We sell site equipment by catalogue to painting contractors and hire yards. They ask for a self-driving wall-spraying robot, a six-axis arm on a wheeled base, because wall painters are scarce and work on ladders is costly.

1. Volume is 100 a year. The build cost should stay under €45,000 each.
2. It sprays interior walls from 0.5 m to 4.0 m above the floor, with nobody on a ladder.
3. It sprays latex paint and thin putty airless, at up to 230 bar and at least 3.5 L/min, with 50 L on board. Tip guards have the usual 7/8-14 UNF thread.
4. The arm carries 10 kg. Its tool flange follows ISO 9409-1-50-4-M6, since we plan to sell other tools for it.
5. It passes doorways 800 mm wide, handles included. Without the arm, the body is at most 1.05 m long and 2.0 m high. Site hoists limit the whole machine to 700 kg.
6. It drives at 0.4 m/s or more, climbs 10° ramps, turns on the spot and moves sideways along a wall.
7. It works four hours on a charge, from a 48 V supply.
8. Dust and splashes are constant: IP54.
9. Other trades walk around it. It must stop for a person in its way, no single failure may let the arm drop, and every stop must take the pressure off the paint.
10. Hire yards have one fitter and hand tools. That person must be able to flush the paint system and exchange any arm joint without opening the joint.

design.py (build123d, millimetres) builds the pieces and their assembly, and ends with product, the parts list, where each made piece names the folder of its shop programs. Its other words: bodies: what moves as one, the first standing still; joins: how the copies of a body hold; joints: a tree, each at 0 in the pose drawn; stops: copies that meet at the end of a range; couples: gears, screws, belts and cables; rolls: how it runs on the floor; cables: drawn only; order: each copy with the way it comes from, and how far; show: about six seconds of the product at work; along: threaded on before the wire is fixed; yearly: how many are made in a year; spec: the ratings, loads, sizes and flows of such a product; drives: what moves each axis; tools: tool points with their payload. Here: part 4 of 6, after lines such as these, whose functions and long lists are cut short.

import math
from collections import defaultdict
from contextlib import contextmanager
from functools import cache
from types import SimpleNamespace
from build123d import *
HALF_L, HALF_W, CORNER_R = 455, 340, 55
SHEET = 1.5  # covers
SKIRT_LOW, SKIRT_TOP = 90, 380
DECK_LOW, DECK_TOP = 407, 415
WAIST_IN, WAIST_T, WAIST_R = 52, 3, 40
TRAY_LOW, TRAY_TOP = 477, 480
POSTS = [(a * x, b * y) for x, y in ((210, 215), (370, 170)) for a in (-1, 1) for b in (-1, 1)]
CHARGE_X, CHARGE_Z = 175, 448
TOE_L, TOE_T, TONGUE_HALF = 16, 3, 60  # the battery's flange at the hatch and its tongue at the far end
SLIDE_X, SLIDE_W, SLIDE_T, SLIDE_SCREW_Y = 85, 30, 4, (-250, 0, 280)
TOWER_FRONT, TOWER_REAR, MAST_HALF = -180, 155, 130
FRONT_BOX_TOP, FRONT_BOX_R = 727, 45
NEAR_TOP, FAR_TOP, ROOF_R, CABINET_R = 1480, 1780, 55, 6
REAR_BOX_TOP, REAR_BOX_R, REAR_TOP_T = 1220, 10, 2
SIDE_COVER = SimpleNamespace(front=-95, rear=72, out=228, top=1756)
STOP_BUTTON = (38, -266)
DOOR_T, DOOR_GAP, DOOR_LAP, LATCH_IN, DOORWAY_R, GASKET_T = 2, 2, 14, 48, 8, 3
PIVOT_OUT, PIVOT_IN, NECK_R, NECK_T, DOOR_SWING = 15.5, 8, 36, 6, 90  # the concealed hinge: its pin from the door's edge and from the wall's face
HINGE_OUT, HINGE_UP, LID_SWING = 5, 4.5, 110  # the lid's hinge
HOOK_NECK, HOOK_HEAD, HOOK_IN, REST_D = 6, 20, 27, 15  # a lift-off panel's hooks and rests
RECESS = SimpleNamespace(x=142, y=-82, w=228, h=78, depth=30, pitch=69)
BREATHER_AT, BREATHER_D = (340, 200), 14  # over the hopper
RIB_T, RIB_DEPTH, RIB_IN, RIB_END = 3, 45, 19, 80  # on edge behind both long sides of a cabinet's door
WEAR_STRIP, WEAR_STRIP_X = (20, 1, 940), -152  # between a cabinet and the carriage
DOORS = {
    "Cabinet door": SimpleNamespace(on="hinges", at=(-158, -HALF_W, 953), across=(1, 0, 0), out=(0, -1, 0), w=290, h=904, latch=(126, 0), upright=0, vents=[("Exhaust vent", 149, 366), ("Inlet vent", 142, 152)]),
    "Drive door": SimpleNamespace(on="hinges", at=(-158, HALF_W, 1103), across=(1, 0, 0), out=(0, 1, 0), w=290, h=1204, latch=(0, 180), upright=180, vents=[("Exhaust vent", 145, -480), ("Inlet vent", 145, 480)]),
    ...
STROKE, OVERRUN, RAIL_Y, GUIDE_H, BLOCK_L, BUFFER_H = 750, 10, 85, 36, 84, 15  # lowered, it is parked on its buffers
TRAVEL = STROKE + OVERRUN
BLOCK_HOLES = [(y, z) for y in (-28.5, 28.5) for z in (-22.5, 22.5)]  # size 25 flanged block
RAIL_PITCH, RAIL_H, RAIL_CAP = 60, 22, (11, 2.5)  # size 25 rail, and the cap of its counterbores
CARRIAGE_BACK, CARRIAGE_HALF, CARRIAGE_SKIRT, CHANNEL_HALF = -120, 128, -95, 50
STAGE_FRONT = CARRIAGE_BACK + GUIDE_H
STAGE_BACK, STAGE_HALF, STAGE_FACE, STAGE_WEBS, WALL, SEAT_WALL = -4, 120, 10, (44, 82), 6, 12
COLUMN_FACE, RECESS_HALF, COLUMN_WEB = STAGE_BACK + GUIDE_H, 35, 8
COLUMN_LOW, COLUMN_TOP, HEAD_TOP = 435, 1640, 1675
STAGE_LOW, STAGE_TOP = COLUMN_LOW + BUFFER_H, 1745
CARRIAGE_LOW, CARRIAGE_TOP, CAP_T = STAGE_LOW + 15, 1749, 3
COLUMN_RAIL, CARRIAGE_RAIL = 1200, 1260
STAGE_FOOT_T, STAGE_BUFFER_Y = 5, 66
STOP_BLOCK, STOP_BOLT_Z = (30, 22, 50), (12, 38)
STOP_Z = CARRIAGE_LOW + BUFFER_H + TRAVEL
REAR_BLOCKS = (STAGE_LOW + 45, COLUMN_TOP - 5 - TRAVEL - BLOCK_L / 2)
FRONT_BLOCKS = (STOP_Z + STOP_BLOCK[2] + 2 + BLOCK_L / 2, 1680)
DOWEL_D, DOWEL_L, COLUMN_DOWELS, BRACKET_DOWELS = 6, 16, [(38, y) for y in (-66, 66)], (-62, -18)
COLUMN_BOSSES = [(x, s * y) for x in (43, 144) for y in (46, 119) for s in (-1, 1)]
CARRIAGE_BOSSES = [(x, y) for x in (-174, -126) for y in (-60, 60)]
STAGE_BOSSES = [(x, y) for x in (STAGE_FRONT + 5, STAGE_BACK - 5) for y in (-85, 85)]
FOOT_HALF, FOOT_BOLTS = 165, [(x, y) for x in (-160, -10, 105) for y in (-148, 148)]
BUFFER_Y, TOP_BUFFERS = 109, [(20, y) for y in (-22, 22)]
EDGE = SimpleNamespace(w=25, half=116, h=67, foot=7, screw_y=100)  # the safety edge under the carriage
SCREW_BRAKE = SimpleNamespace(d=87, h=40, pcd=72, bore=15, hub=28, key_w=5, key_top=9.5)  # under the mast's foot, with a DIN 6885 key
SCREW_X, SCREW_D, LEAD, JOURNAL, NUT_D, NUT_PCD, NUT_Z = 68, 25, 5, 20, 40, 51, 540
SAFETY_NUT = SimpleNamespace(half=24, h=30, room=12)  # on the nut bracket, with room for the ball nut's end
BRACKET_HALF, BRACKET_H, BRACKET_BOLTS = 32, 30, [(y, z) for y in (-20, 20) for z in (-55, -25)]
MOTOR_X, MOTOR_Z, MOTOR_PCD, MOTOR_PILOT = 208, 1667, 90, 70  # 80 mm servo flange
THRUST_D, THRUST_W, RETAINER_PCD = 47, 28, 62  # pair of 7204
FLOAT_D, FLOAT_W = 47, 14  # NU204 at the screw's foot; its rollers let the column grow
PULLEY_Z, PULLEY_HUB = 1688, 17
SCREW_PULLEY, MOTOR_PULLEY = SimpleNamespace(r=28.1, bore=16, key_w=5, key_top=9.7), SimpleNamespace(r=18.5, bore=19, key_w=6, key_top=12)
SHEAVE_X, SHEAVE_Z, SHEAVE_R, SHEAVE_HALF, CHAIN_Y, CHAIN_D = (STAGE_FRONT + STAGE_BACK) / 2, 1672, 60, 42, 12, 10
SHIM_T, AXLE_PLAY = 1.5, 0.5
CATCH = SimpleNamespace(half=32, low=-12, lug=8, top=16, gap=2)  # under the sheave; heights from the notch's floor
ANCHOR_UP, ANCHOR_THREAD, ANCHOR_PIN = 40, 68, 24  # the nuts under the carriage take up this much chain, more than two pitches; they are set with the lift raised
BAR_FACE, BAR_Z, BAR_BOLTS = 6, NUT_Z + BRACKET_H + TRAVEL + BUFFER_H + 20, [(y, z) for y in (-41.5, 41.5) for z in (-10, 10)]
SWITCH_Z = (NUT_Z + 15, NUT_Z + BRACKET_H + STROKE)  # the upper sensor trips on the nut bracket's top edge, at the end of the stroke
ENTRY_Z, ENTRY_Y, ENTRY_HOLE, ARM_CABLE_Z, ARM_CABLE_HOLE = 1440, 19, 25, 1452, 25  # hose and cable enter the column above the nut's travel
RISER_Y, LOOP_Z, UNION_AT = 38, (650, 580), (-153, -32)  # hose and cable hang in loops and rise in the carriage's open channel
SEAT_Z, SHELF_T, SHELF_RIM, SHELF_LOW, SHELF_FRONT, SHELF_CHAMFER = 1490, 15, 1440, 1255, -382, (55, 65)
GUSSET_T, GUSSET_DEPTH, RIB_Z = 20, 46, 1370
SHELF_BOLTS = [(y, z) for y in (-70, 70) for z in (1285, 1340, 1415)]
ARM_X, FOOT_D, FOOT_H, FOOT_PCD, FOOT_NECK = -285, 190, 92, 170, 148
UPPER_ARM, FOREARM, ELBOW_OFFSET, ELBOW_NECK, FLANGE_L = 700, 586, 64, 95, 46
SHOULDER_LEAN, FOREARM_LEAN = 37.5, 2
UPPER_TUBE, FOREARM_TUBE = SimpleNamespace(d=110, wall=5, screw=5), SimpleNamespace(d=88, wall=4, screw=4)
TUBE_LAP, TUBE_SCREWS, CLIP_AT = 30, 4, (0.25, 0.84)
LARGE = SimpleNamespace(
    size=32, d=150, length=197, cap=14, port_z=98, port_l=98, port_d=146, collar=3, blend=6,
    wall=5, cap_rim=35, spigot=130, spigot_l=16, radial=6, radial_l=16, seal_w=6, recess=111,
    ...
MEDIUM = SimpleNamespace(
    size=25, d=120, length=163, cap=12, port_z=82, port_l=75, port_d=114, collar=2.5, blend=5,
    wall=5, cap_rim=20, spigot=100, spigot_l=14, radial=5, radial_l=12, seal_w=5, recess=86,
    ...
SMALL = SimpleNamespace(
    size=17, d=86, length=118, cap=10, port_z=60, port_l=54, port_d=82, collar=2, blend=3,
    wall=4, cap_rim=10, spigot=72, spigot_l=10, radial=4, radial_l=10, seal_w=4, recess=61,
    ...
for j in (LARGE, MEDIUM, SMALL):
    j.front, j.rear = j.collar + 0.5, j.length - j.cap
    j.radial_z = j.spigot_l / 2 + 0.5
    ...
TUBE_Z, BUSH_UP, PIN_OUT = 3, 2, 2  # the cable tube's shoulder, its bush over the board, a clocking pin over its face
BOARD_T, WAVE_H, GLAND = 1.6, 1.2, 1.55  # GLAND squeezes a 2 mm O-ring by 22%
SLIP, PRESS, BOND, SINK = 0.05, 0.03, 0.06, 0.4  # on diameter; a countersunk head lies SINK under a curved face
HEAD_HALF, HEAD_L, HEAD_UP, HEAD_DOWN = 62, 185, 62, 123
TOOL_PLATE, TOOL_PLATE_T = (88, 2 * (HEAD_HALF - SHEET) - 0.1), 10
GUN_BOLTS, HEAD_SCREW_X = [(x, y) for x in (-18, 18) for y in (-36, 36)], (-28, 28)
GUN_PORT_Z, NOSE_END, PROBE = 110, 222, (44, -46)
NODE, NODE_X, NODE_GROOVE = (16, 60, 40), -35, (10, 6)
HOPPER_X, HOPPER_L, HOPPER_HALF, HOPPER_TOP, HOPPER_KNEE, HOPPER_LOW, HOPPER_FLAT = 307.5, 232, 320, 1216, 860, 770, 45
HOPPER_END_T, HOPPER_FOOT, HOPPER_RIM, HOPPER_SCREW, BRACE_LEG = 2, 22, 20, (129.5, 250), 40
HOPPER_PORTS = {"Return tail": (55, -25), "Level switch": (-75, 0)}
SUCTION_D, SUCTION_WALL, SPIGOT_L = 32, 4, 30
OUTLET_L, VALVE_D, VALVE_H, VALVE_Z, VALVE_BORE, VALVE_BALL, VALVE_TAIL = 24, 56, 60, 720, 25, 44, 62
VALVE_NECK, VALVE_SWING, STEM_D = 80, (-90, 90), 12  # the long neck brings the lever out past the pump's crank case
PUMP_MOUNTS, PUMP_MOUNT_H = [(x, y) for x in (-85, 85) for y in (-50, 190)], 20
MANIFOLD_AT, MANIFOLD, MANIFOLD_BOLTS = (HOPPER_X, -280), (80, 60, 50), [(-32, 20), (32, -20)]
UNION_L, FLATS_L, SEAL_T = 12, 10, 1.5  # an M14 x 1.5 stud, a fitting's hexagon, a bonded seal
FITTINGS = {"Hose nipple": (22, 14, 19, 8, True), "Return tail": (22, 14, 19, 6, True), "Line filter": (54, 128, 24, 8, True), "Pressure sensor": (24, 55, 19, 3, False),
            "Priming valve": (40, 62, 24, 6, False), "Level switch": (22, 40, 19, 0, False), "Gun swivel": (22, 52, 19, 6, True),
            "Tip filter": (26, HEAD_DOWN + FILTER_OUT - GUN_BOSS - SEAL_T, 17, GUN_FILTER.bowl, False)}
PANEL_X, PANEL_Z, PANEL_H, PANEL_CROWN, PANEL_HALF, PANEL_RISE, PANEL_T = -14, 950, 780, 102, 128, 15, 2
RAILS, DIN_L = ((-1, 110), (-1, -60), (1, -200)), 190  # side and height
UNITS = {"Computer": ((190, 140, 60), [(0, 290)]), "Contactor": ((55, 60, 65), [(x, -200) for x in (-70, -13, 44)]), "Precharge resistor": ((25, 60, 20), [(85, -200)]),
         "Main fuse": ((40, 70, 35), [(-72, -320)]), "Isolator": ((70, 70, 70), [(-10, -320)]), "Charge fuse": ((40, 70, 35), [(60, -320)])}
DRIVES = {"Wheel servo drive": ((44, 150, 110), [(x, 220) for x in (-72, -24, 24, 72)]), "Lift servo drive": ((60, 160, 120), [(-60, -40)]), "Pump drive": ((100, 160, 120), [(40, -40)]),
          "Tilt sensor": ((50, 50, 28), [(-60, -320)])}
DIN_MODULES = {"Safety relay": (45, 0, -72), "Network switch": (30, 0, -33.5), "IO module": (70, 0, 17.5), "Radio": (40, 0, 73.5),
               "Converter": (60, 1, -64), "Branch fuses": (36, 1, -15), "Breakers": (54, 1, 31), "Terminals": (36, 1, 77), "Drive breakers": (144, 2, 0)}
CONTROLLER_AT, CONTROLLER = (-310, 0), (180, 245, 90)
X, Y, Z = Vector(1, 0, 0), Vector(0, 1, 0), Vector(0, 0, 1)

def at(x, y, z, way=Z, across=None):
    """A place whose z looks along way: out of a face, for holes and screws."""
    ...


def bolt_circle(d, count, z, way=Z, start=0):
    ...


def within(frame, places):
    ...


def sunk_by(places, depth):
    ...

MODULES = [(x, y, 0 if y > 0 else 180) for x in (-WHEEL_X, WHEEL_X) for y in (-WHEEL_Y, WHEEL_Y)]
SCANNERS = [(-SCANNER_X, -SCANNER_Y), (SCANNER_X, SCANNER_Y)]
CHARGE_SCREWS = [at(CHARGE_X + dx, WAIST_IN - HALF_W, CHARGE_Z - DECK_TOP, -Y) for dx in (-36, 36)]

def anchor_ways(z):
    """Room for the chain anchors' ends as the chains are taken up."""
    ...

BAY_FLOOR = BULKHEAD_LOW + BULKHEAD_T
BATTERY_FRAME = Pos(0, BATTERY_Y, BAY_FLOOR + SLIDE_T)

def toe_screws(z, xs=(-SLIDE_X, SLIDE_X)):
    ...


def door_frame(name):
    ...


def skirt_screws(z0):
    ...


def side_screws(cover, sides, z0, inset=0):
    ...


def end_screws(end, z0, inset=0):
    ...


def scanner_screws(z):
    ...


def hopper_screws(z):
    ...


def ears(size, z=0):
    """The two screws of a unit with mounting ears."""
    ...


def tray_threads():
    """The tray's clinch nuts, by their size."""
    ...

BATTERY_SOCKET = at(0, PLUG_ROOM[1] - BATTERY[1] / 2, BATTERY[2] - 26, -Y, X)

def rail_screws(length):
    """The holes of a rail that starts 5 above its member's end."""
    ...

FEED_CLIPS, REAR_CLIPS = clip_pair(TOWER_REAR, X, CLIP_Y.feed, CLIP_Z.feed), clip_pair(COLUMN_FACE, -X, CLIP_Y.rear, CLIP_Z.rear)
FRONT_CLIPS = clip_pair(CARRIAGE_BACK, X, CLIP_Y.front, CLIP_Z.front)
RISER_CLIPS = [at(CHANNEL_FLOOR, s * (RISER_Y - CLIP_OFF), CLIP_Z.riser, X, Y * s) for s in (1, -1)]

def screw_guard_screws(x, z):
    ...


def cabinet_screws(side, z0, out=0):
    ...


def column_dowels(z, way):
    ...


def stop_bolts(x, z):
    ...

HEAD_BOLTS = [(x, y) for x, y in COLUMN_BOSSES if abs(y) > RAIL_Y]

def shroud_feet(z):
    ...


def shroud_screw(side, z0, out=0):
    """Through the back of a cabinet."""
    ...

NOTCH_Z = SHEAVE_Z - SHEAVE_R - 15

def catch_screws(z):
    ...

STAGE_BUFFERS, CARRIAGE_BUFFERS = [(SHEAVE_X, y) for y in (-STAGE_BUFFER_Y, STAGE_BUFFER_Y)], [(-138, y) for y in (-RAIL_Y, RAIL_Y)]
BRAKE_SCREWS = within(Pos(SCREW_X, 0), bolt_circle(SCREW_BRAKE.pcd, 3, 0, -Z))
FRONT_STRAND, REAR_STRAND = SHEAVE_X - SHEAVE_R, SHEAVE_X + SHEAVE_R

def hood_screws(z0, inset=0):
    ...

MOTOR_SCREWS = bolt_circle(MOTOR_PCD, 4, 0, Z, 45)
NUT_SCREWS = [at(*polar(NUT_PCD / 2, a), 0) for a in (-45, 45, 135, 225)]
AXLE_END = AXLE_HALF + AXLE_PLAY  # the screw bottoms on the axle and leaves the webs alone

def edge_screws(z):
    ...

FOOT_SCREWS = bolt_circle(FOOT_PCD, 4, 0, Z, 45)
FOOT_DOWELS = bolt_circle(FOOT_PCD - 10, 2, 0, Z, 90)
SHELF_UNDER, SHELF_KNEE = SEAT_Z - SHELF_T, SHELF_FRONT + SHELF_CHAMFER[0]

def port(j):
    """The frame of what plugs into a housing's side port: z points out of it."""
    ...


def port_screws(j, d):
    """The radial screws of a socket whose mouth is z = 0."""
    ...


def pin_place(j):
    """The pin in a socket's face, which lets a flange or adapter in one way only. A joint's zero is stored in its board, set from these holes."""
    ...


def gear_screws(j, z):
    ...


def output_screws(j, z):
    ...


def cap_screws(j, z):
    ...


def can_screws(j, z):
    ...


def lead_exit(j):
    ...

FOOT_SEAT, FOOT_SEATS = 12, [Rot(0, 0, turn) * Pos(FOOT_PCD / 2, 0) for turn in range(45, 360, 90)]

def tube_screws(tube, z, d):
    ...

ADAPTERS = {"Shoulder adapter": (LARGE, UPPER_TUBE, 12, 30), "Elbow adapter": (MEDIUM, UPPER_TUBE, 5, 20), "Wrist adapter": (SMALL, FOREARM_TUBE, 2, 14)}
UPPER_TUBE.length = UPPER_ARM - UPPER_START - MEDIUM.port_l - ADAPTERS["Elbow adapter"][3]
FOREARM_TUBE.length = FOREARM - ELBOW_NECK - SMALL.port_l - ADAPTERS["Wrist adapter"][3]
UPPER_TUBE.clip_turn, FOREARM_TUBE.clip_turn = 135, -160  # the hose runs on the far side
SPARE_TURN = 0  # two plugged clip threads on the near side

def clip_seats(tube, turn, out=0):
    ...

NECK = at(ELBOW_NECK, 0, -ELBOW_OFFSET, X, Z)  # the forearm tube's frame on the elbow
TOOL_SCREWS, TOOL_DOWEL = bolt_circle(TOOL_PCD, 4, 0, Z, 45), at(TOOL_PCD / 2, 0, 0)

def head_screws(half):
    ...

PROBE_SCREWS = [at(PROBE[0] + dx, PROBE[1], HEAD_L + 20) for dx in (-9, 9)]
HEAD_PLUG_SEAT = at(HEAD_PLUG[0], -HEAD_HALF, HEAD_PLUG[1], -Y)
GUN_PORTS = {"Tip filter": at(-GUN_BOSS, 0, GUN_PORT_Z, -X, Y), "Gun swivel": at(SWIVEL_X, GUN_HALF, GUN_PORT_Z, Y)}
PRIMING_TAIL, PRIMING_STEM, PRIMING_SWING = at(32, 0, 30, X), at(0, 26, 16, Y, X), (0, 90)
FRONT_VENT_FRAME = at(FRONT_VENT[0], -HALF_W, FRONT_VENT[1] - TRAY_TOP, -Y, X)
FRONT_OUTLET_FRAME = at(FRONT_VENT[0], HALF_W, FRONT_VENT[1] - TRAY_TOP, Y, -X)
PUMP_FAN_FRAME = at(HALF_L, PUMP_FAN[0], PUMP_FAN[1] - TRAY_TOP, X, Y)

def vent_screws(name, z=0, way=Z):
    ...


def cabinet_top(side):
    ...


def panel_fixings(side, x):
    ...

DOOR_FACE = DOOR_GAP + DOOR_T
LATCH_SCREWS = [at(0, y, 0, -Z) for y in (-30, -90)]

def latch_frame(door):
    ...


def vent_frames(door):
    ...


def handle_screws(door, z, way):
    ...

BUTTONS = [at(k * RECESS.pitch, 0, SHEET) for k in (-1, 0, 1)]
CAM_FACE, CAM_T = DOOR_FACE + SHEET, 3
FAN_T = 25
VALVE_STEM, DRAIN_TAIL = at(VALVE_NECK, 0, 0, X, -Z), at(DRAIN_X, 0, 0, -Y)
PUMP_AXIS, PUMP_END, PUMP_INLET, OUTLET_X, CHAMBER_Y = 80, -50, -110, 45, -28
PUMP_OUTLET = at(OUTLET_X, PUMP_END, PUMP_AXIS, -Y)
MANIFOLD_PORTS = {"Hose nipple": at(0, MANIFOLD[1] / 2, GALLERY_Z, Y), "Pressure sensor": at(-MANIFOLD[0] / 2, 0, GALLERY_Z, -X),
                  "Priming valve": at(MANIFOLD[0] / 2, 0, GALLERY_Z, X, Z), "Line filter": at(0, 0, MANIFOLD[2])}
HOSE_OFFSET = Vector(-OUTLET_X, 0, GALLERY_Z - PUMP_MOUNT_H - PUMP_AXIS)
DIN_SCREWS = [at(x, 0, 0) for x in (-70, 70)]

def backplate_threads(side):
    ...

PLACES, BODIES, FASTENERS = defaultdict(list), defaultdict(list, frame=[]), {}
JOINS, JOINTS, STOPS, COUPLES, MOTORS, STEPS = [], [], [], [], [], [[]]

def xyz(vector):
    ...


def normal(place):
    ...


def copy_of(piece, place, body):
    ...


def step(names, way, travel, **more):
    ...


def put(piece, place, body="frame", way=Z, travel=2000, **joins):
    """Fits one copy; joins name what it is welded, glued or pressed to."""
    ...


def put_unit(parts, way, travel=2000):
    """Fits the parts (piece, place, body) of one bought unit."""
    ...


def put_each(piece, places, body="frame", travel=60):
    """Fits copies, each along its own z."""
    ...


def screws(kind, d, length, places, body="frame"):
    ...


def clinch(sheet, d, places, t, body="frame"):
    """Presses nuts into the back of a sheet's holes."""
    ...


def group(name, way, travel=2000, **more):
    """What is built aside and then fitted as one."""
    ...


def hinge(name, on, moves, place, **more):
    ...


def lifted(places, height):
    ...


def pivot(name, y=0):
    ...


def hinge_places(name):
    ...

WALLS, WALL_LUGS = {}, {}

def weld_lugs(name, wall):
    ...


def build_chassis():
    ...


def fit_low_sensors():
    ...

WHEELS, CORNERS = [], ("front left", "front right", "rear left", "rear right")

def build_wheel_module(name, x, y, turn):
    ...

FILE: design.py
def build_tray():
    socket_frame = at(CHARGE_X, WAIST_IN - HALF_W, CHARGE_Z, -Y, X)
    put("Charge socket", socket_frame, way=-Y)
    screws("Cover screw", 4, 8, lifted(within(Pos(0, 0, DECK_TOP), CHARGE_SCREWS), 3))
    with group("tray", Z):
        tray = put("Tray", Pos(0, 0, TRAY_LOW))
        for d, places in tray_threads().items():
            clinch(tray, d, within(Pos(0, 0, TRAY_LOW), places), TRAY_TOP - TRAY_LOW)
        for x, y in SCANNERS:
            put("Scanner", Pos(x, y, TRAY_LOW), way=-Z)
        screws("Flat screw", 4, 10, scanner_screws(TRAY_TOP))
    screws("Cap screw", 8, 16, [at(x, y, TRAY_TOP) for x, y in POSTS])
    controller = Pos(*CONTROLLER_AT, TRAY_TOP)
    put("Arm controller", controller)
    screws("Button screw", 4, 8, within(controller, ears(CONTROLLER, 2)))


PUMP, MANIFOLD_FRAME, VALVE = Pos(HOPPER_X, 0, TRAY_TOP + PUMP_MOUNT_H), Pos(*MANIFOLD_AT, TRAY_TOP), Pos(HOPPER_X, 0, VALVE_Z)


def fit_valve(piece, lever, place, stem, swing, way):
    """A hand valve; its seats grip the ball where it is set."""
    joint = lever.lower()
    pair = put_unit([(piece, place, "frame"), (lever, place * stem, joint)], way)
    hinge(joint, "frame", joint, place * stem, range=list(swing), holds_by=pair)
    STOPS.extend({"joint": joint, "at": angle, "between": pair[::-1]} for angle in swing)
    return pair[0]


def fit_port(piece, place, body="frame"):
    seat = place * Pos(0, 0, SEAL_T)
    with group(piece.lower(), normal(place), FITTINGS[piece][1] + 45):
        if piece == "Priming valve":
            fit_valve(piece, "Priming lever", seat, PRIMING_STEM, PRIMING_SWING, normal(place))
        else:
            put(piece, seat, body)
        put("Filter seal" if piece == "Tip filter" else "Bonded seal", place, body, normal(place) * -1, 50)


def build_paint_supply():
    put_each("Pump mount", [at(HOPPER_X + x, y, TRAY_TOP) for x, y in PUMP_MOUNTS])
    put("Pump", PUMP)
    screws("Cap screw", 6, 12, [PUMP * at(x, y, 6) for x, y in PUMP_MOUNTS])
    with group("manifold", Z, path=[[0, -15, 0], [0, 0, 2000]]):
        put("Manifold", MANIFOLD_FRAME)
        for piece, place in MANIFOLD_PORTS.items():
            fit_port(piece, MANIFOLD_FRAME * place)
        put("Pressure hose", PUMP * at(*PUMP_OUTLET.position, -Y, HOSE_OFFSET), way=Y)
    screws("Cap screw", 6, 60, [MANIFOLD_FRAME * at(x, y, MANIFOLD[2]) for x, y in MANIFOLD_BOLTS])
    with group("hopper", Z):
        low = Pos(HOPPER_X, 0, HOPPER_LOW)
        trough = put("Hopper trough", low)
        outlet = put("Hopper outlet", low, way=-Z, weld=trough)
        sides = {s: Pos(HOPPER_X, 0, TRAY_TOP) * Rot(0, 0, turn) for s, turn in ((1, 0), (-1, 180))}
        ends = [put("Hopper end", place, way=X * s, weld=trough) for s, place in sides.items()]
        for s, place in sides.items():
            put("Hopper brace", place, way=Y * s, weld=[trough, *ends])
        JOINS.append([fit_valve("Hopper valve", "Hopper lever", VALVE, VALVE_STEM, VALVE_SWING, -Z), outlet, "weld"])
        for piece, (x, y) in HOPPER_PORTS.items():
            put_each(piece, [low * at(x, y, 0, -Z)])
            put_each("Sealing nut", [low * at(x, y, SHEET)])
    screws("Button screw", 6, 10, hopper_screws(TRAY_TOP + HOPPER_END_T))
    put("Strainer", low, rests=outlet)
    with group("suction hose", -Y, path=[[0, -SPIGOT_L - 5, 0], [-52, 0, 0], [0, -400, 0]]):  # off both spigots, past the line filter and out of the pump door
        hose = put("Suction hose", Pos(HOPPER_X, 0))
        for place in (VALVE * at(0, SPIGOT_L / 2 - VALVE_TAIL, 0, Y, -Z), PUMP * at(0, PUMP_INLET + SPIGOT_L / 2, PUMP_AXIS, -Y, Z)):
            put("Hose clamp", place, way=Y, travel=40, clamp=hose)
    JOINS.extend([hose, spigot, "press"] for spigot in ("Pump-1", "Hopper valve-1"))


def fit_rails(piece, x, way, z0, length, body):
    """Every hole has its screw, and a flush cap for the wipers to run over."""
    for y in (-RAIL_Y, RAIL_Y):
        rail, seats = put(piece, at(x, y, z0 + 5, Z, way), body, way), [at(x, y, z0 + z, way) for z in rail_screws(length)]
        screws("Cap screw", 6, 25, lifted(seats, 13), body)
        JOINS.extend([cap, rail, "press"] for cap in put_each("Rail cap", lifted(seats, RAIL_H - RAIL_CAP[1]), body, 10))


def fit_bearing(kind, place, fixed, turning, way, travel=2000):
    """The outer and the inner ring of a ball bearing."""
    return put_unit([(f"Bearing {kind} outer", place, fixed), (f"Bearing {kind} inner", place, turning)], way, travel)


def fit_clips(seats, hose_clip, length, body):
    for piece, seat in zip(("Cable clip", hose_clip), seats):
        put(piece, seat, body, normal(seat))
    screws("Button screw", 5, length, lifted(seats, 2), body)


def fit_dowels(places, member, body):
    JOINS.extend([dowel, member, "press"] for dowel in put_each("Lift dowel", sunk_by(places, DOWEL_L / 2), body, DOWEL_L))

def build_lift():
    screw_axis, motor, sheave_axis = Pos(SCREW_X, 0), Pos(MOTOR_X, 0, MOTOR_Z), at(SHEAVE_X, 0, SHEAVE_Z, Y, X)
    with group("mast", Z):
        column = put("Column", Pos(0, 0, COLUMN_LOW))
        fit_dowels(column_dowels(COLUMN_LOW, -Z) + column_dowels(COLUMN_TOP, Z), column, "frame")
        for y in (-ENTRY_Y, ENTRY_Y):
            put("Hose grommet", at(TOWER_REAR, y, ENTRY_Z, X), way=X, press=column)
        fit_rails("Column rail", COLUMN_FACE, -X, COLUMN_LOW, COLUMN_RAIL, "frame")
        put("Chain bar", Pos(0, 0, BAR_Z), way=-X)
        screws("Cap screw", 6, 40, [at(BAR_FACE, y, BAR_Z + z, -X) for y, z in BAR_BOLTS])
        top_stops = put_each("Buffer", [at(x, y, BAR_Z - 20, -Z) for x, y in TOP_BUFFERS])
        for y in (-CHAIN_Y, CHAIN_Y):
            with group(f"frame anchor {1 + (y > 0)}", Z):
                put("Chain anchor", Pos(REAR_STRAND, y, BAR_Z + 20 + ANCHOR_UP))
                put("Thin nut M10", Pos(REAR_STRAND, y, BAR_Z + 20), way=-Z)
        put("Screw guard", screw_axis * Pos(0, 0, ENTRY_Z))
        screws("Tapping screw", 3.5, 19, screw_guard_screws(TOWER_REAR, ENTRY_Z))
        fit_clips(FEED_CLIPS, "Hose clip", 10, "frame")
        fit_clips(REAR_CLIPS, "Twin clip", 10, "frame")
        for piece in ("End switch", "Switch nut"):
            put_each(piece, [at(TOWER_REAR, 0, z, X) for z in SWITCH_Z])
        with group("stage", -Z):
            stage = put("Stage", Pos(0, 0, STAGE_LOW), "stage")
            stage_foot = put("Stage foot", Pos(0, 0, STAGE_LOW - STAGE_FOOT_T), "stage", -Z)
            screws("Button screw", 5, 16, [at(x, y, STAGE_LOW - STAGE_FOOT_T, -Z) for x, y in STAGE_BOSSES], "stage")
            put("Sheave catch", Pos(0, 0, NOTCH_Z), "stage")
            screws("Button screw", 5, 16, catch_screws(NOTCH_Z + CATCH.lug), "stage")
            stop_blocks = [put("Stop block", Pos(STAGE_FRONT, y, STOP_Z), "stage", -X) for y in (-BUFFER_Y, BUFFER_Y)]
            screws("Flat screw", 8, 40, stop_bolts(STAGE_FRONT - STOP_BLOCK[0], STOP_Z), "stage")
            for x, way, heights in ((COLUMN_FACE, -X, REAR_BLOCKS), (CARRIAGE_BACK, X, FRONT_BLOCKS)):
                places = [at(x, y, z, Z, way) for z in heights for y in (-RAIL_Y, RAIL_Y)]
                for place in places:
                    put("Guide block", place, "stage", way * -1)
                screws("Cap screw", 6, 25, [place * at(22, y, z, -X) for place in places for y, z in BLOCK_HOLES], "stage")
            fit_dowels([at(STAGE_BACK, 0, NUT_Z + z, X) for z in BRACKET_DOWELS], stage, "stage")
            bracket = put("Nut bracket", screw_axis * Pos(0, 0, NUT_Z), "stage", X)
            screws("Cap screw", 8, 30, [at(STAGE_BACK + 20, y, NUT_Z + z, X) for y, z in BRACKET_BOLTS], "stage")
            screw, nut = put_unit([("Ball screw", screw_axis, "lift screw"), ("Ball nut", screw_axis * Pos(0, 0, NUT_Z), "stage")], -Z)
            screws("Cap screw", 6, 25, [screw_axis * Pos(0, 0, NUT_Z - 10) * place * Rot(180, 0, 0) for place in NUT_SCREWS], "stage")
            put("Safety nut", screw_axis * Pos(0, 0, NUT_Z + BRACKET_H), "stage")
            screws("Cap screw", 6, 40, within(screw_axis * Pos(0, 0, NUT_Z + BRACKET_H + SAFETY_NUT.h), NUT_SCREWS), "stage")
        with group("carriage", Z):
            put("Carriage", Pos(0, 0, CARRIAGE_LOW), "carriage")
            fit_rails("Carriage rail", CARRIAGE_BACK, X, CARRIAGE_LOW, CARRIAGE_RAIL, "carriage")
            fit_clips(RISER_CLIPS, "Hose clip", 8, "carriage")
            fit_clips(FRONT_CLIPS, "Twin clip", 8, "carriage")
        with group("sheave", Z):
            sheave = put("Sheave", sheave_axis, "sheave")
            first = fit_bearing("6004", sheave_axis * Pos(0, 0, -SHEAVE_HALF), "sheave", "stage", -Y)
            put("Sheave spacer", sheave_axis * Pos(0, 0, 12 - SHEAVE_HALF), "stage", Y)
            second = fit_bearing("6004", sheave_axis * Pos(0, 0, SHEAVE_HALF - 12), "sheave", "stage", Y)
            JOINS.extend([outer, sheave, "press"] for outer, _ in (first, second))
        for z in (-SHEAVE_HALF - SHIM_T, SHEAVE_HALF):
            put("Shim", sheave_axis * Pos(0, 0, z), "stage")
        put("Sheave axle", sheave_axis, "stage", -Y)
        put("Axle washer", sheave_axis * Pos(0, 0, AXLE_END), "stage", Y)
        screws("Cap screw", 8, 16, [sheave_axis * Pos(0, 0, AXLE_END + 2)], "stage")
        with group("carriage foot", -Z):
            carriage_foot = put("Carriage foot", Pos(0, 0, STAGE_LOW), "carriage")
            put_each("Chain anchor", anchor_ways(CARRIAGE_LOW + ANCHOR_UP), "carriage")  # the chains keep them from turning
            put_each("Nylon nut M10", [at(FRONT_STRAND, y, STAGE_LOW, -Z, X) for y in (-CHAIN_Y, CHAIN_Y)], "carriage")
            carriage_stops = put_each("Buffer", [at(FRONT_STRAND, y, CARRIAGE_LOW) for y in (-BUFFER_Y, BUFFER_Y)], "carriage")
        screws("Cap screw", 6, 30, [at(x, y, STAGE_LOW, -Z) for x, y in CARRIAGE_BOSSES], "carriage")
        put("Safety edge", Pos(0, 0, STAGE_LOW), "carriage", -Z)
        screws("Cap screw", 4, 20, edge_screws(STAGE_LOW - EDGE.foot - 2), "carriage")
        with group("mast shroud", -Z):
            clinch(put("Mast shroud", Pos(0, 0, COLUMN_LOW)), 5, [shroud_screw(s, 0) for s in (-1, 1)], SHEET)
        put("Flinger", screw_axis * Pos(0, 0, COLUMN_LOW + 1), "lift screw", -Z, press=screw)
        with group("mast foot", -Z):
            foot = put("Mast foot", Pos(0, 0, DECK_TOP))
            put("Screw seal", screw_axis * Pos(0, 0, DECK_TOP), press=foot)  # keeps the grease from the brake
            outer, inner = fit_bearing("NU204", screw_axis * Pos(0, 0, COLUMN_LOW - FLOAT_W), "frame", "lift screw", Z)
            JOINS.extend([[outer, foot, "press"], [inner, screw, "press"]])
            low_stops = [put_each(piece, [at(x, y, COLUMN_LOW) for x, y in places])[0] for piece, places in (("Stage buffer", STAGE_BUFFERS), ("Buffer", CARRIAGE_BUFFERS))]
        screws("Cap screw", 8, 30, [at(x, y, DECK_TOP + 9, -Z) for x, y in COLUMN_BOSSES])
        screws("Button screw", 5, 10, shroud_feet(COLUMN_LOW + SHEET))
        put_unit([("Screw brake", screw_axis * Pos(0, 0, DECK_TOP), "frame"), ("Screw brake disc", screw_axis * Pos(0, 0, DECK_TOP), "lift screw")], -Z)
        screws("Cap screw", 4, 50, within(Pos(0, 0, DECK_TOP - SCREW_BRAKE.h), BRAKE_SCREWS))
        with group("mast head", Z):
            put("Head plate", Pos(0, 0, COLUMN_TOP))
            servo = put_unit([("Lift motor", motor, "frame"), ("Lift rotor", motor, "lift rotor")], -Z)
            put_each("Washer M6", within(Pos(MOTOR_X, 0, HEAD_TOP), MOTOR_SCREWS))
            screws("Cap screw", 6, 20, within(Pos(MOTOR_X, 0, HEAD_TOP + 1.6), MOTOR_SCREWS))
        screws("Cap screw", 8, 55, [at(x, y, HEAD_TOP) for x, y in HEAD_BOLTS])
        fit_bearing("7204 pair", screw_axis * Pos(0, 0, HEAD_TOP - THRUST_W), "frame", "lift screw", Z)
        put("Retainer", screw_axis * Pos(0, 0, HEAD_TOP))
        screws("Cap screw", 5, 12, within(screw_axis, bolt_circle(RETAINER_PCD, 4, HEAD_TOP + 4, Z, 45)))
        put("Lock nut", screw_axis * Pos(0, 0, HEAD_TOP), "lift screw")
        pulleys = []
        for piece, size, x, body in (("Screw pulley", SCREW_PULLEY, SCREW_X, "lift screw"), ("Motor pulley", MOTOR_PULLEY, MOTOR_X, "lift rotor")):
            pulleys.append(put(piece, Pos(x, 0, PULLEY_Z), body))
            screws("Set screw", 4, 5, [at(x + size.key_top + 5, 0, PULLEY_Z + 25, X)], body)
        STEPS[-1].append({"put": [belt := copy_of("Belt", Pos(SCREW_X, 0, PULLEY_Z + 2.5), "frame")], "in_place": "wound"})
        put("Stage cap", Pos(0, 0, STAGE_TOP), "stage")
        with group("carriage cap", Z):
            put("Carriage cap", Pos(0, 0, CARRIAGE_TOP), "carriage")
            put("Hose union", Pos(*UNION_AT, CARRIAGE_TOP + CAP_T), "carriage")
            put_each("Sealing nut", [at(*UNION_AT, CARRIAGE_TOP, -Z)], "carriage")
        for z, bosses, body in ((STAGE_TOP, STAGE_BOSSES, "stage"), (CARRIAGE_TOP, CARRIAGE_BOSSES, "carriage")):
            screws("Cover screw", 5, 12, [at(x, y, z + CAP_T) for x, y in bosses], body)
    screws("Cap screw", 8, 30, [at(x, y, COLUMN_LOW) for x, y in FOOT_BOLTS])
    JOINTS.append({"name": "lift", "type": "slide", "on": "frame", "moves": "stage", "at": [SHEAVE_X, 0, NUT_Z], "axis": [0, 0, 1], "range": [0, TRAVEL]})
    JOINTS.append({"name": "carriage", "type": "slide", "on": "stage", "moves": "carriage", "at": [CARRIAGE_BACK, 0, FRONT_BLOCKS[0]], "axis": [0, 0, 1], "range": [0, TRAVEL]})
    hinge("lift screw", "frame", "lift screw", screw_axis * Pos(0, 0, HEAD_TOP))
    hinge("lift rotor", "frame", "lift rotor", motor)
    hinge("sheave", "stage", "sheave", sheave_axis)
    STOPS.extend([{"joint": "lift", "at": 0, "between": [stage_foot, low_stops[0]]}, {"joint": "lift", "at": TRAVEL, "between": [bracket, top_stops[0]]},
                  {"joint": "carriage", "at": 0, "between": [carriage_foot, low_stops[1]]}, {"joint": "carriage", "at": TRAVEL, "between": [stop_blocks[0], carriage_stops[0]]}])
    COUPLES.extend([{"follows": "lift screw", "drive": "lift", "ratio": -360 / LEAD, "between": [screw, nut], "unit": True},
                    {"follows": "lift rotor", "drive": "lift screw", "between": pulleys[::-1], "belt": belt},
                    {"follows": "carriage", "drive": "lift", "ratio": 1, "cable": True}])  # by the two leaf chains
    MOTORS.append({"joint": "lift", "by": servo, "rated": 3900, "peak": 8000, "speed": 100, "brake": True})  # 2.39 N m x 1.5 on a 5 mm lead at 0.87; the carriage runs twice as fast


ON_TRAY = Pos(0, 0, TRAY_TOP)


def panel_frame(side):
    return at(PANEL_X, side * (MAST_HALF + SHEET + PANEL_RISE), PANEL_Z, Y * side, X * -side)


def build_cabinet(side):
    name, panel, out = "Control" if side < 0 else "Drive", panel_frame(side), Y * side
    with group(f"{name} cabinet", Z):
        back = put(f"{name} cabinet back", ON_TRAY)
        shell = put(f"{name} cabinet shell", ON_TRAY, way=out, weld=back)
        weld_lugs("Cabinet door" if side < 0 else "Drive door", shell)
        if side < 0:
            put("Side cover", at(0, -SIDE_COVER.out, NEAR_TOP, Y, -X), weld=back)
        for place in sunk_by(within(ON_TRAY, panel_fixings(side, -1)), SHEET):
            put("Stud", place, way=out * -1, press=back)
        put("Wear strip", at(WEAR_STRIP_X, side * MAST_HALF, TRAY_TOP + cabinet_top(side) - 20 - WEAR_STRIP[2] / 2, out * -1, X), way=out * -1, glue=back)
        if side < 0:
            put("Stop button", Pos(*STOP_BUTTON, NEAR_TOP))
            put("Button nut", at(*STOP_BUTTON, NEAR_TOP - SHEET, -Z), way=-Z)
    screws("Cover screw", 5, 8, side_screws(1, (side,), 0))
    screws("Button screw", 5, 10, cabinet_screws(side, 0, SHEET))
    screws("Button screw", 5, 8, [shroud_screw(side, 0, SHEET)])
    with group(f"{name} panel", out):
        clinch(put(f"{name} backplate", panel), 4, within(panel, backplate_threads(side)), PANEL_T)
        for piece, (size, places) in (UNITS if side < 0 else DRIVES).items():
            put_each(piece, [panel * Pos(x, y) for x, y in places], travel=200)
            screws("Button screw", 4, 8, [panel * Pos(x, y) * ear for x, y in places for ear in ears(size, 2)])
        for row, y in ((row, y) for row, (its_side, y) in enumerate(RAILS) if its_side == side):
            rail = put("DIN rail", panel * Pos(0, y), way=out)
            screws("Button screw", 4, 8, within(panel * Pos(0, y, 1), DIN_SCREWS))
            for piece, (_, its_row, x) in DIN_MODULES.items():
                if its_row == row:
                    put(piece, panel * Pos(x, y), way=X, clamp=rail)
    screws("Cap screw", 5, 10, lifted(within(ON_TRAY, panel_fixings(side, 1)), PANEL_T))
    put_each("Nut M5", lifted(within(ON_TRAY, panel_fixings(side, -1)), PANEL_T))


def fit_vent(name, frame, wall, body, fan=None):
    put(name.replace("vent", "mat"), frame, body, normal(frame))
    put(name, frame, body, normal(frame))
    if fan:
        put(fan, frame * Pos(0, 0, -wall), body, normal(frame) * -1, 100)
    screws("Tapping screw", 3.5, 35 if fan else 9.5, within(frame, vent_screws(name, -wall - FAN_T * bool(fan), -Z)), body)


def build_boxes():
    with group("rear box", X, path=[[0, 0, 10], [2000, 0, 0]]):
        WALLS["Pump door"] = wall = put("Rear wall", ON_TRAY)
        top = put("Rear top", Pos(0, 0, REAR_BOX_TOP - REAR_TOP_T), weld=wall)
        weld_lugs("Hopper lid", top)
        put("Hopper gasket", Pos(HOPPER_X, 0, REAR_BOX_TOP - REAR_TOP_T), way=-Z, glue=top)
        put("Breather", Pos(*BREATHER_AT, REAR_BOX_TOP))
        put_each("Sealing nut", [at(*BREATHER_AT, REAR_BOX_TOP - REAR_TOP_T, -Z)])
        fit_vent("Front vent", ON_TRAY * PUMP_FAN_FRAME, SHEET, "frame", "Fan 120")  # blows over the pump's motor and out through the pump door
    screws("Cover screw", 5, 8, side_screws(2, (-1, 1), 0) + end_screws(1, 0))
    with group("hood", Z):
        roof = put("Hood roof", Pos(0, 0, REAR_BOX_TOP))
        for y, way in ((0, Y), (SHEET - 2 * MAST_HALF, -Y)):
            put("Hood side", Pos(0, y, REAR_BOX_TOP), way=way, weld=roof)
    screws("Cover screw", 5, 12, hood_screws(0))
    with group("front box", Z):
        wall, spring_line = put("Front wall", ON_TRAY), FRONT_BOX_TOP - FRONT_BOX_R
        lid = put("Front lid", Pos(0, 0, spring_line), weld=wall)
        for s, turn in ((1, 90), (-1, 180)):
            put("Ball corner", Pos(FRONT_BOX_R - HALF_L, s * (HALF_W - FRONT_BOX_R), spring_line) * Rot(0, 0, turn), weld=[wall, lid])
        put("Front back", ON_TRAY, way=X, weld=[wall, lid])
        fit_vent("Front vent", ON_TRAY * FRONT_VENT_FRAME, SHEET, "frame", "Fan 120")
        fit_vent("Front vent", ON_TRAY * FRONT_OUTLET_FRAME, SHEET, "frame")
    screws("Cover screw", 5, 8, side_screws(0, (-1, 1), 0) + end_screws(-1, 0))


def build_skirts():
    battery = put("Battery", BATTERY_FRAME, way=-Y)
    screws("Cap screw", 6, 12, toe_screws(BAY_FLOOR + SLIDE_T + TOE_T))
    put("Battery plug", BATTERY_FRAME * BATTERY_SOCKET, way=-Y, press=battery)
    for name, end, way in (("rear", Location(), X), ("front", Rot(0, 0, 180), -X)):
        with group(f"{name} skirt", way):
            put("Skirt ledge", end * Pos(0, 0, SKIRT_TOP - SHEET), weld=put("Skirt", end * Pos(0, 0, SKIRT_LOW)))
        screws("Cover screw", 5, 8, within(end, skirt_screws(0)))


def dress_door(name, body):
    """The leaf with all that is fixed to it; gives the copies that hang it and those of its latch."""
    door, frame, out = DOORS[name], door_frame(name), Vector(DOORS[name].out)
    leaf = put(name, frame, body)
    if door.on == "hooks":
        hooks = [("Panel hook", DOOR_LAP + HOOK_NECK / 2 + 0.5, HOOK_IN), ("Panel rest", door.w - DOOR_LAP - REST_D / 2, DOOR_LAP + DOORWAY_R)]
        lugs = [put(piece, frame * at(x, s * (door.h / 2 - inset), DOOR_GAP, -Z), body, out * -1, weld=leaf) for piece, x, inset in hooks for s in (-1, 1)]
    else:
        piece, way = ("Hinge arm", out * -1) if door.on == "hinges" else ("Door lug", out)
        lugs = [put(piece, place, body, way, weld=leaf) for place in hinge_places(name)]
    if door.on == "hinges":
        for x in (RIB_IN, door.w - RIB_IN - RIB_T):
            put(f"{name} rib", frame * Pos(x, 0, DOOR_GAP), body, out * -1, weld=leaf)
    if name == "Cabinet door":
        recess = frame * Pos(RECESS.x, RECESS.y, DOOR_GAP - RECESS.depth)
        put("Button recess", recess, body, out * -1, weld=leaf)
        for piece, place in zip(("Key switch", "Start button", "Halt button"), within(recess, BUTTONS)):
            put(piece, place, body, out)
            put("Button nut", place * at(0, 0, -SHEET, -Z), body, out * -1)
    put(f"{name} gasket", frame, body, out * -1, glue=leaf)
    for vent, place in vent_frames(door):
        fit_vent(vent, frame * place, DOOR_T, body, "Fan 80" if vent == "Inlet vent" else None)
    if not door.latch:
        put("Lid handle", frame * Pos(door.w / 2, 0, DOOR_FACE), body, out)
        screws("Button screw", 4, 8, within(frame, handle_screws(door, DOOR_GAP, -Z)), body)
        return lugs, None
    latch = frame * latch_frame(door)
    lock = put_unit([("Latch body", latch, body), ("Latch handle", latch, f"{name.lower()} latch")], out)
    screws("Button screw", 4, 6, lifted(within(latch, LATCH_SCREWS), DOOR_T), body)
    cam = copy_of("Latch cam", latch * Rot(0, 0, door.latch[1]), f"{name.lower()} latch")
    step([cam], out, 0, path=[xyz(out * -3.5), xyz(Vector(door.across) * -30), xyz(out * -200)])
    screws("Button screw", 5, 8, [latch * at(0, 0, -CAM_FACE - CAM_T, -Z)], f"{name.lower()} latch")
    return lugs, (*lock, cam)


def hang_door(name):
    door, frame, label = DOORS[name], door_frame(name), name.lower()
    out, across, along = Vector(door.out), Vector(door.across), Plane(frame).y_dir
    # A panel on hooks has no hinge: with its cam turned it is tilted, lowered and taken off. It counts with the frame
    body = "frame" if door.on == "hooks" else label
    point, angle, shift = ((frame * Pos(DOOR_LAP, 0)).position, 2, 9) if door.on == "hooks" else (pivot(name).position, DOOR_SWING, 45)
    way_in = {"turn": {"at": xyz(point), "axis": xyz(along * -1), "angle": angle}, "path": [xyz(across * shift), xyz(out * 400)]}
    with group(label, out, **(way_in if door.latch else {})):  # it is hung with its cam turned, and its hinge pins go in while it stands open
        lugs, lock = dress_door(name, body)
    holding = {"holds_by": [lock[2], WALLS[name]], "after": {f"{label} latch": 90}} if door.latch else {"holds_by": "hand"}
    if door.on != "hooks":
        for s, place, lug in zip((-1, 1), hinge_places(name), WALL_LUGS[name]):
            put("Hinge pin", place * at(0, -18, 0, Y), way=along * s, travel=40, press=lug)
        swing = DOOR_SWING if door.latch else LID_SWING
        hinge(body, "frame", body, pivot(name) * at(0, 0, 0, -Y), range=[0, swing], **holding)
        STOPS.extend([{"joint": body, "at": 0, "between": [f"{name} gasket-1", WALLS[name]]}, {"joint": body, "at": swing, "between": [lugs[0], WALL_LUGS[name][0]]}])
    if door.latch:
        hinge(f"{label} latch", body, f"{label} latch", frame * latch_frame(door), range=[0, 90], holds_by=holding["holds_by"])
        STOPS.extend({"joint": f"{label} latch", "at": angle, "between": [lock[1], lock[0]]} for angle in (0, 90))


# The arm's frames, from the foot out. J: a joint's housing; M: the socket that takes its output flange
M1 = Pos(ARM_X, 0, SEAT_Z + FOOT_H)
J1 = M1 * Rot(0, 0, -90)
M2 = J1 * port(LARGE)
J2 = M2 * Rot(0, 0, SHOULDER_LEAN)
UPPER = J2 * port(LARGE)
UPPER_END = UPPER * Pos(0, 0, UPPER_ARM - LARGE.port_l - MEDIUM.port_l) * Rot(180, 0, 0)
J3 = UPPER_END * port(MEDIUM).inverse()
M3 = J3 * Rot(0, 0, FOREARM_LEAN - SHOULDER_LEAN)
FORE = M3 * NECK
FORE_END = FORE * Pos(0, 0, FOREARM - ELBOW_NECK - SMALL.port_l) * Rot(0, 180, 0)
J4 = FORE_END * port(SMALL).inverse()
M4 = J4 * Rot(0, 0, FOREARM_LEAN)
J5 = M4 * port(SMALL).inverse()
M5 = J5 * Rot(0, 0, -90)
J6 = M6 = M5 * port(SMALL).inverse()
TOOL = M6 * at(0, 0, -FLANGE_L, -Z, X)
UPPER_TUBE.frame = UPPER * Pos(0, 0, ADAPTERS["Shoulder adapter"][3])
FOREARM_TUBE.frame = FORE
FOLD = 180 + FOREARM_LEAN - SHOULDER_LEAN  # the elbow's angle from straight
# Rated: 3.8, 1.57 and 0.47 N m of the motors x 101, 121 and 101 x 0.75, and no more than the gear's mean torque. Peak: within the gear's repeated peak
ARM = {"J1": (LARGE, J1, M1, "shoulder", "carriage", (-195, 15), 280, 430, 120),  # the joint has ±175°, but its shoulder meets the mast beyond these
       "J2": (LARGE, J2, M2, "upper arm", "shoulder", (-175 - SHOULDER_LEAN, 175 - SHOULDER_LEAN), 280, 430, 120),
       "J3": (MEDIUM, J3, M3, "upper arm", "forearm", (-160 - FOLD, 160 - FOLD), 140, 215, 180),
       "J4": (SMALL, J4, M4, "forearm", "wrist 1", (-175, 175), 35, 55, 180),
       "J5": (SMALL, J5, M5, "wrist 1", "wrist 2", (-175, 175), 35, 55, 180),
       "J6": (SMALL, J6, M6, "wrist 2", "tool", (-175, 175), 35, 55, 180)}


def socket_screws(j, frame, d, body):
    screws("Arm screw", j.radial, j.radial_l, sunk_by(within(frame, port_screws(j, d)), SINK), body)


def fit_pin(j, frame, socket_copy, body):
    put(f"Clock pin {j.pin[0]}", frame * pin_place(j) * Pos(0, 0, PIN_OUT - j.pin[1]), body, normal(frame), 20, press=socket_copy)


def build_joint(name, way):
    j, frame, mate, case, output, span, rated, peak, speed = ARM[name]
    n, rotor, rear = j.size, f"{name} rotor", normal(frame)
    front = rear * -1
    with group(name, way):
        housing = put(f"Housing {n}", frame, case)
        fit_pin(j, frame * port(j), housing, case)
        with group(f"{name} cartridge", front):
            can = put(f"Motor can {n}", frame, case)
            put(f"Lead grommet {n}", frame * lead_exit(j), case, normal(frame * lead_exit(j)), press=can)
            stator = put(f"Stator {n}", frame, case, rear, glue=can)
            with group(rotor, rear):
                shaft = put(f"Rotor shaft {n}", frame, rotor)
                magnets = put(f"Rotor {n}", frame, rotor, rear, glue=shaft)
                bearings = [fit_bearing(j.bearing[0], frame * Pos(0, 0, z), case, rotor, side) for z, side in ((j.front_seat, front), (j.rear_seat, rear))]
            JOINS.extend([[bearings[0][0], can, "press"], *([inner, shaft, "press"] for _, inner in bearings)])
            put(f"Wave washer {n}", frame * Pos(0, 0, j.rear_seat + j.bearing[3]), case, rear)
            put(f"Rear shield {n}", frame, case, rear, glue=bearings[1][0])  # the ring slides under the washer's preload, and the retaining compound sets it there
            JOINS.append([put_unit([(f"Brake {n}", frame, case), (f"Brake disc {n}", frame, rotor)], rear)[1], shaft, "press"])
            put_each(f"Standoff {n}", within(frame, can_screws(j, j.brake_z + 3)), case)
            put(f"Motor encoder {n}", frame, rotor, rear, glue=shaft)
            cam, hat, *_, spline = put_unit([(f"Wave generator {n}", frame, rotor), (f"Flexspline {n}", frame, case), (f"Output bearing {n} outer", frame, case),
                                     (f"Output bearing {n} inner", mate, output), (f"Circular spline {n}", mate, output)], front)
            JOINS.append([cam, shaft, "press"])
            put(f"Tube seal {n}", frame, rotor, front, press=cam)
        screws("Cap screw", j.bolt, j.outer_l, within(frame, gear_screws(j, j.bearing_z + 0.5)), case)
        put(f"Lip seal {n}", frame, case, front, press=housing)
        with group(f"{name} output", front):
            flange = put(f"Output flange {n}", mate, output)
            tube = put(f"Cable tube {n}", mate, output, rear, glue=flange)
            put(f"Joint plug {n}", mate, output, front, glue=tube)
        screws("Cap screw", j.bolt, j.inner_l, within(mate, output_screws(j, 2)), output)
        put(f"Output encoder {n}", mate, output, rear, glue=tube)
        with group(f"{name} board", rear):
            put(f"Tube bush {n}", frame, case, rear, press=put(f"Driver board {n}", frame * Pos(0, 0, j.board_z), case))
        screws("Cap screw", 3, 6, within(frame, can_screws(j, j.board_z + BOARD_T)), case)
        with group(f"{name} cap", rear):
            put(f"Joint cap {n}", frame * Pos(0, 0, j.rear), case)
            put(f"O-ring {n}", frame * Pos(0, 0, j.rear + GLAND / 2), case, front)
        screws("Arm screw", 3, 16 if j is SMALL else 20, within(frame, cap_screws(j, j.length)), case)
    case_turns = name in ("J1", "J2")
    hinge(name, *((output, case) if case_turns else (case, output)), frame, range=list(span))
    hinge(rotor, case, rotor, frame)
    COUPLES.append({"follows": rotor, "drive": name, "ratio": (j.ratio + 1) * (-1 if case_turns else 1), "between": [cam, hat if case_turns else spline], "unit": True})  # the flexspline is fixed
    MOTORS.append({"joint": name, "by": [stator, magnets], "rated": rated, "peak": peak, "speed": speed, "brake": True})


def fit_tube(piece, tube, body, plug):
    """The bond takes up the play; the screws carry the load."""
    tube.copy = put(piece, tube.frame, body, normal(tube.frame), glue=plug)
    screws("Arm screw", tube.screw, 10 if tube.screw == 4 else 12, sunk_by(within(tube.frame, tube_screws(tube, TUBE_LAP / 2, tube.d)), SINK), body)


def close_tube(adapter, frame, tube, body):
    put(adapter, frame, body, normal(tube.frame), glue=tube.copy)
    screws("Arm screw", tube.screw, 10 if tube.screw == 4 else 12, sunk_by(within(tube.frame, tube_screws(tube, tube.length - TUBE_LAP / 2, tube.d)), SINK), body)
    put_each("Hose clip", within(tube.frame, clip_seats(tube, tube.clip_turn)), body)
    screws("Button screw", 5, 8, within(tube.frame, clip_seats(tube, tube.clip_turn, 2)), body)

def build_arm():
    low = Pos(0, 0, SHELF_LOW)
    with group("shelf", -X):
        back = put("Shelf back", low, "carriage")
        gussets = [put("Gusset", low * Pos(0, s * (CARRIAGE_HALF - GUSSET_T / 2)), "carriage", Y * s, weld=back) for s in (-1, 1)]
        put("Shelf rib", Pos(0, 0, RIB_Z), "carriage", -X, weld=[back, *gussets])
        plate = put("Shelf plate", Pos(0, 0, SHELF_UNDER), "carriage", weld=[back, *gussets])
        put("Shelf apron", Pos(0, 0, SHELF_RIM), "carriage", -Z, weld=plate)
    seat = Pos(ARM_X, 0, SEAT_Z)
    for place in within(seat * Pos(0, 0, -10), FOOT_DOWELS):
        put("Foot dowel", place, "carriage", press=plate)
    fit_pin(LARGE, M1, put("Arm foot", seat, "carriage"), "carriage")
    screws("Foot screw", 8, 25, within(seat * Pos(0, 0, FOOT_SEAT), FOOT_SCREWS), "carriage")
    build_joint("J1", Z)
    socket_screws(LARGE, M1, FOOT_NECK, "carriage")
    build_joint("J2", -Y)
    socket_screws(LARGE, M2, LARGE.port_d, "shoulder")
    adapter = put("Shoulder adapter", UPPER, "upper arm", normal(UPPER))
    socket_screws(LARGE, UPPER, LARGE.port_d, "upper arm")
    fit_tube("Upper arm tube", UPPER_TUBE, "upper arm", adapter)
    close_tube("Elbow adapter", UPPER_END, UPPER_TUBE, "upper arm")
    put("Link plug", UPPER_END, "upper arm", normal(UPPER), 100, glue="Elbow adapter-1")
    screws("Button screw", 5, 8, within(UPPER_TUBE.frame, clip_seats(UPPER_TUBE, SPARE_TURN)), "upper arm")
    build_joint("J3", normal(UPPER))
    socket_screws(MEDIUM, UPPER_END, MEDIUM.port_d, "upper arm")
    with group("forearm", Y):
        elbow = put("Elbow", M3, "forearm")
        fit_pin(MEDIUM, M3, elbow, "forearm")
        fit_tube("Forearm tube", FOREARM_TUBE, "forearm", elbow)
        close_tube("Wrist adapter", FORE_END, FOREARM_TUBE, "forearm")
    socket_screws(MEDIUM, M3, MEDIUM.port_d, "forearm")
    for name, way, frame, body in (("J4", normal(FORE), FORE_END, "forearm"), ("J5", -Y, M4, "wrist 1"), ("J6", -Z, M5, "wrist 2")):
        build_joint(name, way)
        socket_screws(SMALL, frame, SMALL.port_d, body)
    with group("tool flange", -X):
        flange = put("Tool flange", M6, "tool")
        fit_pin(SMALL, M6, flange, "tool")
    socket_screws(SMALL, M6, SMALL.port_d, "tool")
    put("Tool dowel", TOOL * TOOL_DOWEL * Pos(0, 0, -8), "tool", -X, press=flange)


def build_head():
    put("Tool plate", TOOL, "tool", -X)
    screws("Flat screw", 6, 20, within(TOOL * Pos(0, 0, TOOL_PLATE_T), TOOL_SCREWS), "tool")
    put("Tool node", node := TOOL * Pos(NODE_X, 0, TOOL_PLATE_T), "tool", -X)
    screws("Button screw", 4, 10, within(node, ears(NODE, 2)), "tool")
    put("Spray gun", TOOL, "tool", -X)
    screws("Cap screw", 5, 16, [TOOL * at(x, y, TOOL_PLATE_T + 6) for x, y in GUN_BOLTS], "tool")
    with group("head cover", -X):
        shell = put("Head shell", TOOL, "tool")
        clinch(shell, 3, within(TOOL, sunk_by(PROBE_SCREWS, 20)), SHEET, "tool")
        put("Head top", TOOL, "tool", Z, weld=shell)
        put("Head belly", TOOL, "tool", -Z, weld=shell)
        with group("head side", -Y):
            clinch(put("Head side", TOOL, "tool", weld=[shell, "Head top-1", "Head belly-1"]), 4, [TOOL * HEAD_PLUG_SEAT], SHEET, "tool")
        screws("Cover screw", 4, 8, [TOOL * HEAD_PLUG_SEAT], "tool")
    screws("Cover screw", 4, 10, within(TOOL, head_screws(HEAD_HALF)), "tool")
    for piece, place in GUN_PORTS.items():
        fit_port(piece, TOOL * place, "tool")
    put("Tip guard", TOOL * Pos(0, 0, NOSE_END - 10), "tool", -X)
    put("Probe", TOOL * Pos(*PROBE, HEAD_L), "tool", -X)
    screws("Cap screw", 3, 25, within(TOOL, PROBE_SCREWS), "tool")


build_chassis()
for label, module in zip(CORNERS, MODULES):
    build_wheel_module(label, *module)
fit_low_sensors()
build_tray()
build_paint_supply()
build_lift()
build_cabinet(-1)
build_cabinet(1)
build_boxes()
with group("arm", -X):
    build_arm()
screws("Shelf screw", 10, 25, [at(TOWER_FRONT - SHELF_T, y, z, -X) for y, z in SHELF_BOLTS], "carriage")
build_head()
build_skirts()
for label in DOORS:
    hang_door(label)


def copies(piece, shape):
    return [place * shape for place in PLACES[piece]]


# ---------------------------------------------------------------- cables, chains and hoses
# Supply rails. Nothing is over 60 V, and the charger is a separate unit. Lift, pump and arm work while the base stands, which keeps the sum under 125 A
#   48 V battery, 125 A, single cores of 25 mm2: battery plug -> main fuse -> isolator -> contactors 1 and 2 in series -> the bars of both sets of breakers.
#     The return runs from those bars over the terminals to the plug. The precharge resistor bridges contactor 2 only, so contactor 1 cuts it too.
#   48 V drive breakers, a cable to each drive: pump 63 A, 10 mm2 (42 A rated); lift 32 A, 6 mm2 (16 A); each wheel module 25 A, 4 mm2 (13 A).
#   48 V arm, over the arm controller: 40 A, 6 mm2 for J1 and J2 (33 A rated); 25 A, 2.5 mm2 all the way for J3 to J6 and the tool node (22 A).
#     All breakers have the C curve, which passes the motors' peaks.
#   24 V, 10 A: converter, fed ahead of the contactors -> branch fuses of 2 and 4 A, 0.5 mm2 -> safety relay with its scanners and sensors, tilt sensor,
#     navigation scanners, computer, switch, IO module, radio. One pole of the key switch works the converter's ignition input, the other tells the IO module:
#     with the key off the computer shuts down, the converter stops a minute later, and the battery gives under 1 mA.
#   48 V charge, 50 A, 10 mm2: socket -> contactor 3 -> 63 A charge fuse -> isolator. Its coil is fed by the charger, over the socket's 24 V pilot pair,
#     so the open pins are dead, and a flat battery is charged with the key off.
# Drivers and inputs. Every other cable has its feed and its return in one sheath; a motor's also holds the pairs of its encoder and brake
#   The computer commands the six drives and reads the tilt sensor over CAN, and the arm controller and the IO module over Ethernet.
#   wheel motors (30 A peak, brake) and steering motors (15 A peak): one two-axis drive and two cables for each module.
#   lift motor (50 A peak, brake) and screw brake: lift drive, which drops both brakes when the screw's encoder and the motor's disagree.
#   pump motor (50 A), the rear box's and the drive cabinet's fan: pump drive. The front box's fan: arm controller.
#   pressure sensor, level switch, key switch, halt button and the control cabinet's fan: IO module.
#   J1 to J6 (26, 26, 19 and 3 x 5 A peak; leads of 2.5, 1.5 and 0.5 mm2): the board in each joint drives its motor and brake and reads both magnet rings.
#     Supply and CAN pass a keyed plug at every output flange and one in the upper arm, so a joint is fitted and changed shut.
#     On each board the brake's lead has a JST GH plug and the CAN leads have JST SH ones, so they can't be swapped.
#   gun solenoid and probe: the tool node, which ends that chain.
# Stop circuit: the safety relay, on two channels
#   inputs: stop button; the four safety scanners, whose fields ring the robot 80 mm over the floor and stop base, lift and arm; the four floor sensors;
#     the carriage's safety edge, over two pairs of the arm's signal cable; the lift's end switches; the tilt sensor; the contactors' mirror contacts;
#     the start button, which resets it.
#   instant outputs: the lift drive's safe stop and brakes, on a cable of their own; the priming valve's solenoid, which the IO module may also drop to prime.
#     So every stop and every loss of power lets the paint's pressure off into the hopper.
#   timed outputs: the coils of contactors 1 and 2 and of the precharge relay; safe stop, safe speed and safe torque off of the other drives and the arm controller.
#   A stop ramps the base down at 1.3 m/s2 (0.1 m), and only then drops their torque and the contactors; their brakes and the gun then shut.
#   A floor sensor leads its wheel by 114 mm, and sideways, where the base is held to 0.3 m/s, by 98.
#   With the mast off its lower switch the base is held to 0.1 m/s and 0.5 m/s2, a third of what lifts a wheel; over 3 degrees of tilt the lift stays down.
# Earth: the conductive paint hoses and a lead from the pump bond gun and pump to the chassis, and a conductive strap drags on the floor.
# A cable ends on a joint's board, without the short tails to its plugs and pads
# The hose is drawn without its swaged ends, and the cores in the arm cable's sleeve along its middle
CABLES = []
HOSE, RED, VIOLET, WAIST_Z = "#aeb8bb rubber", "red rubber", "#6b4fa0 rubber", (428, 440, 450, 464)


def cable(d, *way, finish="black rubber"):
    """Runs through corners (x, y, z[, radius]); a name among them is the body of those that follow."""
    body, corners = "frame", []
    for item in way:
        if isinstance(item, str):
            body = item
        else:
            corners.append((body, Vector(*tuple(item)[:3]), (*item, 3.1 * d)[3]))
    ways = [(b[1] - a[1]).normalized() for a, b in zip(corners, corners[1:])]
    through = []
    for (body, point, radius), before, after in zip(corners, [ways[0], *ways], [*ways, ways[-1]]):
        leg = radius * math.tan(math.acos(min(before.dot(after), 1)) / 2)
        for place, heading in ((point - before * leg, before), (point + after * leg, after)):
            if not through or (place - Vector(through[-1][1])).dot(heading) > 0.5:
                through.append([body, xyz(place), xyz(heading)])
    CABLES.append({"d": d, "finish": finish, "through": through})


def seen_from(frame, *points):
    return [(frame * Pos(*point)).position for point in points]


def plug(piece, along=0, out=0, copy=0):
    """A point on a unit's plug strip, or so far in front of it."""
    if piece in DIN_MODULES:
        local = (*(along if isinstance(along, tuple) else (0, along)), 92 + out)
    else:
        _, h, depth = CONTROLLER if piece == "Arm controller" else (UNITS | DRIVES)[piece][0]
        local = (along, 11 - h / 2, depth + out)
    return seen_from(PLACES[piece][copy], local)[0]


def leave(piece, along, reach, copy=0):
    """From a plug straight out to a depth of reach from the middle plane."""
    point = plug(piece, along, 0, copy)
    return [point, (point.X, math.copysign(reach, point.Y), point.Z)]


def jumper(d, reach, start, end, **finish):
    cable(d, *leave(*start[:2], reach, *start[2:]), *leave(*end[:2], reach, *end[2:])[::-1], **finish)


def drop(piece, along, reach, x, y, level, copy=0):
    """From a plug down its cabinet and through the tray at (x, y) to a level in the waist."""
    start = leave(piece, along, reach, copy)
    side = math.copysign(1, start[0].Y)
    return [*start, (start[0].X, side * reach, min(start[0].Z - 70, 760)), (x, side * y, 540), (x, side * y, level)]
